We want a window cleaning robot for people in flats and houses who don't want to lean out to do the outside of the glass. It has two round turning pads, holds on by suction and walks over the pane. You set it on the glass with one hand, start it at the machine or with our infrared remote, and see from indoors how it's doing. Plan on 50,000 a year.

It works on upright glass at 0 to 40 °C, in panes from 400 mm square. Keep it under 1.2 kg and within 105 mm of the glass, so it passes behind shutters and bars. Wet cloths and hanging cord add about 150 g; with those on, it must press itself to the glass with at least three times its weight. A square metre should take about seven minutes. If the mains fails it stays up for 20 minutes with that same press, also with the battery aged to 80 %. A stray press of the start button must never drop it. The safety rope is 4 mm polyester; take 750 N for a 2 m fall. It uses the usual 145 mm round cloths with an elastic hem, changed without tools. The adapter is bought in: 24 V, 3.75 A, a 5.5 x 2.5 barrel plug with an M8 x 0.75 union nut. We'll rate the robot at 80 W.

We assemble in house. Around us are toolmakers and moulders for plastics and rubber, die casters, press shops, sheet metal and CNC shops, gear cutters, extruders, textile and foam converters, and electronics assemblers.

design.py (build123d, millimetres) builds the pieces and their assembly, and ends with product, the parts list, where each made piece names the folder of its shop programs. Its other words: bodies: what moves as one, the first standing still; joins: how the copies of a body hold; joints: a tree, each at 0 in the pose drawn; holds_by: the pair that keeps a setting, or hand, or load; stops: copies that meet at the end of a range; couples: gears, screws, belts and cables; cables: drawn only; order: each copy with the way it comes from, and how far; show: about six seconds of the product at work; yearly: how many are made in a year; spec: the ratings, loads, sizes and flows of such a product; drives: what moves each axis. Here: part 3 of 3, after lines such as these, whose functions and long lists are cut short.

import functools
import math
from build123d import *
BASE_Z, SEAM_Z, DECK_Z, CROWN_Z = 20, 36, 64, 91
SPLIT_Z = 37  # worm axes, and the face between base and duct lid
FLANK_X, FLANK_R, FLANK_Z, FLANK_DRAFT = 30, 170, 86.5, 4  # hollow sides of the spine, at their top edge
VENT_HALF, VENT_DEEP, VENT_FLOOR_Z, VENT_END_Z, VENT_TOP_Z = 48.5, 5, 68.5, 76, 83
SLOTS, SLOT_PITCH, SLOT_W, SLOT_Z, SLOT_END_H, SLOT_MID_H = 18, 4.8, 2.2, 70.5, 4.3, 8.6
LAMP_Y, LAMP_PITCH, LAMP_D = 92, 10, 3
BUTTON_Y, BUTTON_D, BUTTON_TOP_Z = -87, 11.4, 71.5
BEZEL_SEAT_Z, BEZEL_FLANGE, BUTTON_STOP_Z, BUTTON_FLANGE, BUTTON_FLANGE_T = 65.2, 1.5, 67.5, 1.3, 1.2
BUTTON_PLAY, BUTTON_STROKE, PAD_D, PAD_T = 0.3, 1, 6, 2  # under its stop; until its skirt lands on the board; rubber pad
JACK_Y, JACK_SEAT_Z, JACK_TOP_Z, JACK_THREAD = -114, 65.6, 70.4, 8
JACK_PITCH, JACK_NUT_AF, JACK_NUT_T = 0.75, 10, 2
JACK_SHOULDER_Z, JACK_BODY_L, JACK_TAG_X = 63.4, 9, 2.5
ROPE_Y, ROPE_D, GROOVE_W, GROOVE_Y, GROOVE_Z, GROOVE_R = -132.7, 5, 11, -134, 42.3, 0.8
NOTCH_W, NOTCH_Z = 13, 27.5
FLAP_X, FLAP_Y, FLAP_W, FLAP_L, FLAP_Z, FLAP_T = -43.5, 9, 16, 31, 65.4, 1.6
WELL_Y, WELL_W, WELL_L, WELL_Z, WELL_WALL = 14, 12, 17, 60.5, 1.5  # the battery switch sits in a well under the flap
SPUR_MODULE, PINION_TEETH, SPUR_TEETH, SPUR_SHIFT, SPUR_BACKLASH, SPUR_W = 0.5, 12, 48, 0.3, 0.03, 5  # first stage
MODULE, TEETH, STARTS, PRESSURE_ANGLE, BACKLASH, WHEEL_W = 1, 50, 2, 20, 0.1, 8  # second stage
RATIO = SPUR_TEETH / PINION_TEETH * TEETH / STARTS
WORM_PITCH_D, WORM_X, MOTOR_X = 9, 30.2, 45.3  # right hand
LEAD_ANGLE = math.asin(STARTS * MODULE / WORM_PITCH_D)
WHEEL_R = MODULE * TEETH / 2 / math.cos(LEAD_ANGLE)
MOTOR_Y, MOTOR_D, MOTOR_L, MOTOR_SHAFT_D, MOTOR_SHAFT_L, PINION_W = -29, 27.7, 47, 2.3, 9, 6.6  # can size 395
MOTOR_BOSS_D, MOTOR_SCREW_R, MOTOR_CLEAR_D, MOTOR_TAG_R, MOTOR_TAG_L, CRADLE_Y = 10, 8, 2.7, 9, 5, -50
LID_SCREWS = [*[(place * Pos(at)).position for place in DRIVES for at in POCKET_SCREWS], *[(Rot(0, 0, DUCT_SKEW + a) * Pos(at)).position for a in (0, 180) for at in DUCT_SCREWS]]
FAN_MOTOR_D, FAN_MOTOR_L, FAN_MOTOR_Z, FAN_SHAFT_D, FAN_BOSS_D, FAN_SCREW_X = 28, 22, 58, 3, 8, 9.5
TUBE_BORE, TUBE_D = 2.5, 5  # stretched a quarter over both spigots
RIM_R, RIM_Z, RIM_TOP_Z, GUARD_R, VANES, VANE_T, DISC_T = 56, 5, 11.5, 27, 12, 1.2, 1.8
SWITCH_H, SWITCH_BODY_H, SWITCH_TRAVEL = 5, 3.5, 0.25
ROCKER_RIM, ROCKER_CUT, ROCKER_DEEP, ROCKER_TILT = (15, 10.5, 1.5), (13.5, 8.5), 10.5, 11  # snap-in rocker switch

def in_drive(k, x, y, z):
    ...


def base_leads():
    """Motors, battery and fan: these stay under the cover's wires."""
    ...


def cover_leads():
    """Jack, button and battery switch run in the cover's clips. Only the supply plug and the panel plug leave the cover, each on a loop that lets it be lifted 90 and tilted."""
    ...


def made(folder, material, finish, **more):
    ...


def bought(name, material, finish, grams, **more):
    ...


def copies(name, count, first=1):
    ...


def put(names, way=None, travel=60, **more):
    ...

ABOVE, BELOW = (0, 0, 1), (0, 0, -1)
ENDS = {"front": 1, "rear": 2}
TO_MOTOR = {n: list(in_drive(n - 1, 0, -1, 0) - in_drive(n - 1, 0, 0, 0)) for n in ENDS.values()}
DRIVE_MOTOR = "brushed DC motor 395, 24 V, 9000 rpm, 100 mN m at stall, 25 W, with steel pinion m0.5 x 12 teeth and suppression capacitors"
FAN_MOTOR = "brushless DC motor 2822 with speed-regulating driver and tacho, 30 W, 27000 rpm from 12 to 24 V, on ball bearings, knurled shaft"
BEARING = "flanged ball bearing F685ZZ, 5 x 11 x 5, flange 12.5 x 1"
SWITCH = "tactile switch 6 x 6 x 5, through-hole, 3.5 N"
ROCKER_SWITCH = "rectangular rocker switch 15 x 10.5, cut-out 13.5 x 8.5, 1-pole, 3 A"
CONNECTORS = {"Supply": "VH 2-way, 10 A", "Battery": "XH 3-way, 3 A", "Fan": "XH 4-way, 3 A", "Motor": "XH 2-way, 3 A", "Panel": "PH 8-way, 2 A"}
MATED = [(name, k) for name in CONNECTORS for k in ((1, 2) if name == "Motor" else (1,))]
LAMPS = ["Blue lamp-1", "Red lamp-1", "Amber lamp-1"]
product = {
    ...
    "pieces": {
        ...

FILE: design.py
        "Switch board": made("switch_board", "FR4", "green"),
        "Drive motor": bought(DRIVE_MOTOR, "steel", "zinc steel", 100, threads=[
            {"male": False, "d": 2.5, "pitch": 0.45, "from": [0, s * MOTOR_SCREW_R, 0], "to": [0, s * MOTOR_SCREW_R, -3.5]} for s in (1, -1)]),
        "Drive motor shaft": bought(DRIVE_MOTOR, "steel", "steel", 1.8),
        "Fan motor": bought(FAN_MOTOR, "steel", "zinc steel", 62, threads=[
            {"male": False, "d": 2.5, "pitch": 0.45, "from": [s * FAN_SCREW_X, 0, 0], "to": [s * FAN_SCREW_X, 0, 5]} for s in (1, -1)]),
        "Fan motor shaft": bought(FAN_MOTOR, "steel", "steel", 1.4),
        "Worm bearing": bought(BEARING, "bearing steel 100Cr6", "steel", 1.5),
        "Worm bearing inner ring": bought(BEARING, "bearing steel 100Cr6", "steel", 0.7),
        **{f"{where} bearing{ring}": {"bought": f"BEARING {size}"} for where, size in (("Lower", 6801), ("Upper", 688)) for ring in ("", " inner ring")},  # with rubber seals
        "Cloth elastic": bought("braided elastic tape 3 x 1, sewn into a loop of 260 that stretches to 520", "rubber", "white fabric", 0.9),
        "Battery": bought("lithium polymer battery pack 4S, 14.8 V 0.7 Ah, 3 A steady, with protection board, balancer and thermistor", "lithium polymer cells", "blue plastic", 72),
        "Battery switch": bought(ROCKER_SWITCH, "pa66", "black plastic", 1.4),
        "Battery switch rocker": bought(ROCKER_SWITCH, "pa66", "black plastic", 0.5),
        "Power jack": bought("screwed DC barrel socket 5.5 x 2.5, M8, hexagon flange 10, 24 V 5 A", "brass", "nickel", 5, threads=[
            {"male": True, "d": JACK_THREAD, "pitch": JACK_PITCH, "from": [0, 0, 0], "to": [0, 0, JACK_TOP_Z - JACK_SHOULDER_Z]}]),
        "Jack nut": bought("thin panel nut M8x0.75, hexagon 10, 2 thick, brass", "brass", "nickel", 0.7, threads=[
            {"male": False, "d": JACK_THREAD, "pitch": JACK_PITCH, "from": [0, 0, 0], "to": [0, 0, JACK_NUT_T]}]),
        "Pressure sensor": bought("gauge pressure sensor XGZP6859D, -5 to 0 kPa, 3.3 V", "PPS", "black plastic", 0.5),
        "Pressure tube": bought(f"silicone tube {TUBE_BORE} x {TUBE_D}", "silicone", "#dcdcd4 rubber", 1.1),
        "Tactile switch": bought(SWITCH, "pa6", "black plastic", 0.25),
        "Switch plunger": bought(SWITCH, "pom", "grey plastic", 0.03),
        "Button pad": {"bought": f"FOOT {PAD_D}x{PAD_T}"},
        "Blue lamp": {"bought": f"LED {LAMP_D}", "finish": "#4a3cff plastic"},
        "Red lamp": {"bought": f"LED {LAMP_D}", "finish": "#f01010 plastic"},
        "Amber lamp": {"bought": f"LED {LAMP_D}", "finish": "#ffc400 plastic"},
        **{f"{name} socket": bought(f"JST side-entry header {size}", "PA66", "#efe9d8 plastic", 0.6) for name, size in CONNECTORS.items()},
        **{f"{name} plug": bought(f"JST keyed crimp plug {size}", "PA66", "white plastic", 0.4) for name, size in CONNECTORS.items()},
        **{f"{name} lead connector": bought(f"JST SJN board-in crimp connector {ways}-way, 2 A", "PA66", "white plastic", 0.2) for name, ways in (("Panel", 8), ("Button", 2), ("Switch", 2))},
        **{name: {"bought": "TAPPING 2.9x13"} for name in ("Cover screw", "Disc screw", "Lid screw", "Hood screw", "Board screw")},
        "Small screw": {"bought": "TAPPING 2.2x6.5"},
        **{f"{name} motor screw": bought(f"pan head screw ISO 7045 M2.5x{length} with nylon locking patch", "steel", "zinc steel", 0.4, threads=[
            {"male": True, "d": 2.5, "pitch": 0.45, "from": [0, 0, 0], "to": [0, 0, -length]}]) for name, length in (("Fan", 5), ("Drive", 4))},
    },
    "bodies": {
        "body": ["Base-1"],
        **{f"{end} disc": [f"{name}-{n}" for name in ("Output shaft", "Worm wheel", "Lower bearing inner ring", "Upper bearing inner ring", "Disc", "Disc screw", "Cloth ring", "Cloth", "Cloth elastic")]
           for end, n in ENDS.items()},
        **{f"{end} worm": [f"Worm-{n}", f"Spur gear-{n}", *copies("Worm bearing inner ring", 2, 2 * n - 1)] for end, n in ENDS.items()},
        **{f"{end} motor": [f"Drive motor shaft-{n}"] for end, n in ENDS.items()},
        "rocker": ["Battery switch rocker-1"],
        "fan": ["Fan motor shaft-1", "Impeller-1", "Impeller shroud-1"],
        "button": ["Button-1", "Button pad-1", "Switch plunger-1"],
    },
    "joins": [
        *[join for n in ENDS.values() for join in (
            *[[f"{name}-{n}", f"Output shaft-{n}", "press"] for name in ("Lower bearing inner ring", "Upper bearing inner ring", "Worm wheel", "Disc")],
            *[[inner, f"Worm-{n}", "glue"] for inner in copies("Worm bearing inner ring", 2, 2 * n - 1)],  # retaining compound
            [f"Spur gear-{n}", f"Worm-{n}", "press"], [f"Motor plate-{n}", "Base-1", "press"], [f"Disc seal-{n}", "Base-1", "glue"],
            [f"Cloth ring-{n}", f"Disc-{n}", "snap"], [f"Cloth elastic-{n}", f"Cloth-{n}", "sew"])],
        ["Impeller-1", "Fan motor shaft-1", "press"], ["Impeller shroud-1", "Impeller-1", "weld"],  # ultrasonic; its flash and the balancing cuts aren't drawn
        ["Duct gasket-1", "Duct lid-1", "glue"], ["Battery tape-1", "Base-1", "glue"], ["Battery-1", "Battery tape-1", "glue"],
        *[[name, "Cover-1", "glue"] for name in copies("Vent grille", 2)],
        ["Centre cap-1", "Cover-1", "snap"], ["Lamp window-1", "Cover-1", "glue"], ["Window film-1", "Lamp window-1", "glue"],
        ["Button pad-1", "Button-1", "glue"], ["Side flap-1", "Cover-1", "snap"], ["Battery switch-1", "Cover-1", "snap"],
        ["Pressure sensor-1", "Main board-1", "solder"], ["Pressure tube-1", "Pressure sensor-1", "press"], ["Pressure tube-1", "Duct lid-1", "press"],
        *[[name, "Switch board-1", "solder"] for name in ("Tactile switch-1", "Button lead connector-1")], *[[name, "Lamp board-1", "solder"] for name in (*LAMPS, "Panel lead connector-1", *copies("Switch lead connector", 2))],
        *[[f"{name} socket-{k}", "Main board-1", "solder"] for name, k in MATED],
        *[[f"{name} plug-{k}", f"{name} socket-{k}", "press"] for name, k in MATED],  # they hold by their own locks and come out by hand
    ],
    "joints": [
        *[{"name": f"{end} disc", "type": "hinge", "on": "body", "moves": f"{end} disc", "at": list(in_drive(n - 1, 0, 0, BASE_Z)), "axis": [0, 0, 1]} for end, n in ENDS.items()],
        *[{"name": f"{end} {name}", "type": "hinge", "on": "body", "moves": f"{end} {name}", "at": list(in_drive(n - 1, x, y, SPLIT_Z)), "axis": TO_MOTOR[n]}
          for name, x, y in (("worm", WORM_X, 0), ("motor", MOTOR_X, MOTOR_Y)) for end, n in ENDS.items()],
        {"name": "battery switch", "type": "hinge", "on": "body", "moves": "rocker", "at": [FLAP_X, WELL_Y, WELL_Z + ROCKER_RIM[2] / 2], "axis": [-1, 0, 0], "range": [0, 2 * ROCKER_TILT],
         "holds_by": ["Battery switch rocker-1", "Battery switch-1"]},
        {"name": "fan", "type": "hinge", "on": "body", "moves": "fan", "at": [0, 0, FAN_MOTOR_Z], "axis": [0, 0, 1]},
        {"name": "button", "type": "slide", "on": "body", "moves": "button", "at": [0, BUTTON_Y, BUTTON_STOP_Z], "axis": [0, 0, -1], "range": [-BUTTON_PLAY, SWITCH_TRAVEL],
         "holds_by": ["Switch plunger-1", "Tactile switch-1"]},
    ],
    "stops": [{"joint": "button", "at": -BUTTON_PLAY, "between": ["Button-1", "Bezel-1"]}, {"joint": "button", "at": SWITCH_TRAVEL, "between": ["Switch plunger-1", "Tactile switch-1"]}],
    "couples": [couple for end, n in ENDS.items() for couple in (
        {"follows": f"{end} worm", "drive": f"{end} motor", "ratio": -PINION_TEETH / SPUR_TEETH, "between": [f"Spur gear-{n}", f"Drive motor shaft-{n}"]},
        {"follows": f"{end} disc", "drive": f"{end} worm", "ratio": STARTS / TEETH, "starts": STARTS, "between": [f"Worm wheel-{n}", f"Worm-{n}"]})],
    # A motor gives 25 mN m on 1.1 A, and 36 mN m on the 1.55 A that its bridge allows. Spur gears and worm, greased, pass 68 % at 100 to 1:
    # 1.7 N m at the disc, 2.4 at peak. Cloth and seal take 1 N m at 73 rpm, which is 15 mN m on 0.7 A, and 1.5 N m on the driest glass.
    # The worm doesn't lock itself, and needn't: the two cloths hold the body's place, and a resting bridge shorts its motor.
    # At 27000 rpm the fan moves 2.7 l/s at 2.6 kPa, of which 0.9 run back through the labyrinth. That holds the two cloths to the glass with 56 N.
    "drives": [
        *[{"joint": f"{end} motor", "by": [f"Drive motor-{n}", f"Drive motor shaft-{n}"], "rated": 0.025, "peak": 0.036, "speed": 7300 * 6} for end, n in ENDS.items()],
        {"joint": "fan", "by": ["Fan motor-1", "Fan motor shaft-1"], "rated": 0.01, "peak": 0.025, "speed": 27000 * 6},
    ],
    # Rails. 24 V 3.75 A: adapter, jack, supply plug, 4 A fuse. 14.8 V 0.7 Ah: battery, battery plug, 3 A fuse, and a transistor that the
    # battery switch alone turns on; charged at 0.3 A through a blocking diode. The two meet through Schottky diodes as the motor rail,
    # 12 to 24 V 3.75 A, from which a step-down converter makes 3.3 V 0.1 A.
    # Drive motors: one DRV8870 bridge each, by two wires and a motor plug; they have no brake or encoder. A shunt of its own and one that
    # both share limit one motor to 1.55 A and the two together to 2.25 A, so that fan, charger and both drives stay within the adapter's current.
    # Fan: motor rail, 28 W, 1.2 A, with PWM and tacho, by the four-core lead and the fan plug. On the battery the discs stop and the fan is
    # set to 24000 rpm: 2.1 kPa and 45 N on 1.4 A, for 30 minutes when new and 24 at four fifths of the capacity.
    # Gyroscope, pressure sensor and buzzer sit on the main board. Lamps and infrared receiver: 3.3 V, by six wires of the panel plug.
    # Button and battery switch: by two wires each to the lamp board, and on by the other two wires of that plug. The button stops both disc
    # drives through the controller and leaves the fan holding; the controller starts nothing while the battery switch is off.
    # Wires are hooked through the tags of jack, switch and motors, soldered and sleeved; the sleeves aren't drawn
    "cables": [*base_leads(), *cover_leads()],
    "order": [
        put("Base-1"), put(copies("Disc seal", 2), BELOW),

        *[step for end, n in ENDS.items() for step in (
            {"group": f"{end} worm", "steps": [
                put(f"Worm-{n}"), *[put([f"Worm bearing-{k}", f"Worm bearing inner ring-{k}"], [s * v for v in TO_MOTOR[n]], 15) for k, s in ((2 * n - 1, -1), (2 * n, 1))],
                put(f"Spur gear-{n}", TO_MOTOR[n], 15)]},
            {"group": f"{end} motor", "steps": [
                put([f"Drive motor-{n}", f"Drive motor shaft-{n}"]), *[put(names, [-v for v in TO_MOTOR[n]], 15) for names in (f"Motor plate-{n}", copies("Drive motor screw", 2, 2 * n - 1))]]},
            {"group": f"{end} drive", "steps": [put(f"@{end} motor"), put(f"@{end} worm", [-v for v in TO_MOTOR[n]], 15)]},  # the spur gears slide into mesh in a nest
            put(f"@{end} drive", ABOVE),
            {"group": f"{end} wheel", "steps": [
                put(f"Output shaft-{n}"), put(f"Worm wheel-{n}", ABOVE, 30),
                *[put([f"{where} bearing-{n}", f"{where} bearing inner ring-{n}"], way, 20) for where, way in (("Lower", BELOW), ("Upper", ABOVE))]]},
            put(f"@{end} wheel", ABOVE, 45, lead=round(2 * math.pi * WHEEL_R / math.tan(LEAD_ANGLE)), at=list(in_drive(n - 1, 0, 0, SPLIT_Z))))],
        {"group": "lid", "steps": [put("Duct lid-1"), put("Duct gasket-1", BELOW, 20)]},
        put("@lid", ABOVE), put(copies("Lid screw", len(LID_SCREWS)), ABOVE),
        {"group": "impeller", "steps": [put("Impeller-1"), put("Impeller shroud-1", BELOW, 20)]},
        {"group": "fan", "steps": [put("Fan mount-1"), put(["Fan motor-1", "Fan motor shaft-1"], ABOVE), put(copies("Fan motor screw", 2), BELOW), put("@impeller", BELOW, 30)]},
        put("@fan", ABOVE), put("Exhaust hood-1", ABOVE), put(copies("Hood screw", 4), ABOVE),
        put("Battery tape-1", ABOVE), put("Battery-1", ABOVE),
        {"group": "main board", "steps": [put("Main board-1"), put(["Pressure sensor-1", *[f"{name} socket-{k}" for name, k in MATED]], ABOVE, 15)]},
        put("@main board", ABOVE), put(copies("Board screw", 3), ABOVE), put("Pressure tube-1", ABOVE),
        put(["Battery plug-1", "Fan plug-1", *copies("Motor plug", 2)], (0, -1, 0), 12),
        {"group": "lamp board", "steps": [put("Lamp board-1"), put([*LAMPS, *copies("Switch lead connector", 2)], ABOVE, 15), put("Panel lead connector-1", BELOW, 15)]},
        {"group": "switch board", "steps": [put("Switch board-1"), put(["Tactile switch-1", "Switch plunger-1"], ABOVE, 15), put("Button lead connector-1", BELOW, 15)]},
        {"group": "cover", "steps": [
            put("Cover-1"), put(copies("Vent grille", 2), BELOW), put("Lamp window-1", ABOVE), put("Window film-1", ABOVE),
            put("Centre cap-1", ABOVE), put(["Battery switch-1", "Battery switch rocker-1"], ABOVE), put("Side flap-1", ABOVE),
            put("Power jack-1", BELOW), put("Jack nut-1", ABOVE),
            put("Bezel-1", BELOW), put("Button-1", BELOW), put("Button pad-1", BELOW), put("@switch board", BELOW), put("@lamp board", BELOW), put(copies("Small screw", 4), BELOW)]},
        put("Supply plug-1", (0, -1, 0), 12), put("Panel plug-1", (0, 1, 0), 8),  # on their loops, with the cover standing on its edge beside the base
        put("@cover", ABOVE, 80), put(copies("Cover screw", 6), BELOW),
        put(copies("Disc", 2), BELOW), put(copies("Disc screw", 2), BELOW),
        *[step for end, n in ENDS.items() for step in (
            {"group": f"{end} hem", "steps": [put(f"Cloth-{n}"), put(f"Cloth elastic-{n}", ABOVE, 10)]},
            {"group": f"{end} cloth", "steps": [put(f"Cloth ring-{n}"), put(f"@{end} hem", BELOW, 30)]}, put(f"@{end} cloth", BELOW, 30))],
    ],
    # The button starts the fan; then the discs take turns: one scrubs while the other creeps back.
    "show": [
        {"move": {"battery switch": 2 * ROCKER_TILT}, "seconds": 0.3}, {"move": {"button": SWITCH_TRAVEL}, "seconds": 0.3}, {"move": {"button": 0, "fan": 720}, "light": True, "seconds": 0.5},
        *[{"move": {"front motor": -front * RATIO, "rear motor": -rear * RATIO, "fan": 2880 * k}, "seconds": 1.3, "steady": True}
          for k, (front, rear) in enumerate(((400, -50), (450, -450), (850, -500), (900, -900)), 1)],
    ],
    "spec": {"size": [145, 292, 92], "grams": 1050, "volts": 24, "watts": 80, "celsius": [0, 40],
             "loads": [{"on": "Base-1", "newtons": 750, "way": [0, -1, 0], "at": [0, ROPE_Y - ROPE_D / 2, NOTCH_Z + 3]},  # a fall of 2 m into a 4 mm polyester rope
                       *[{"joint": f"{end} disc", "newton_metres": 2.4} for end in ENDS]],
             "flows": [{"of": "air", "bar": 0.03, "in": list(in_drive(k, 9, -34, RIM_Z + 3)), "out": [s * (FLANK_X - VENT_DEEP - 0.7), SLOT_PITCH / 2, SLOT_Z + 4], "bore": 2}
                       for k, s in ((0, 1), (1, -1))]},
}
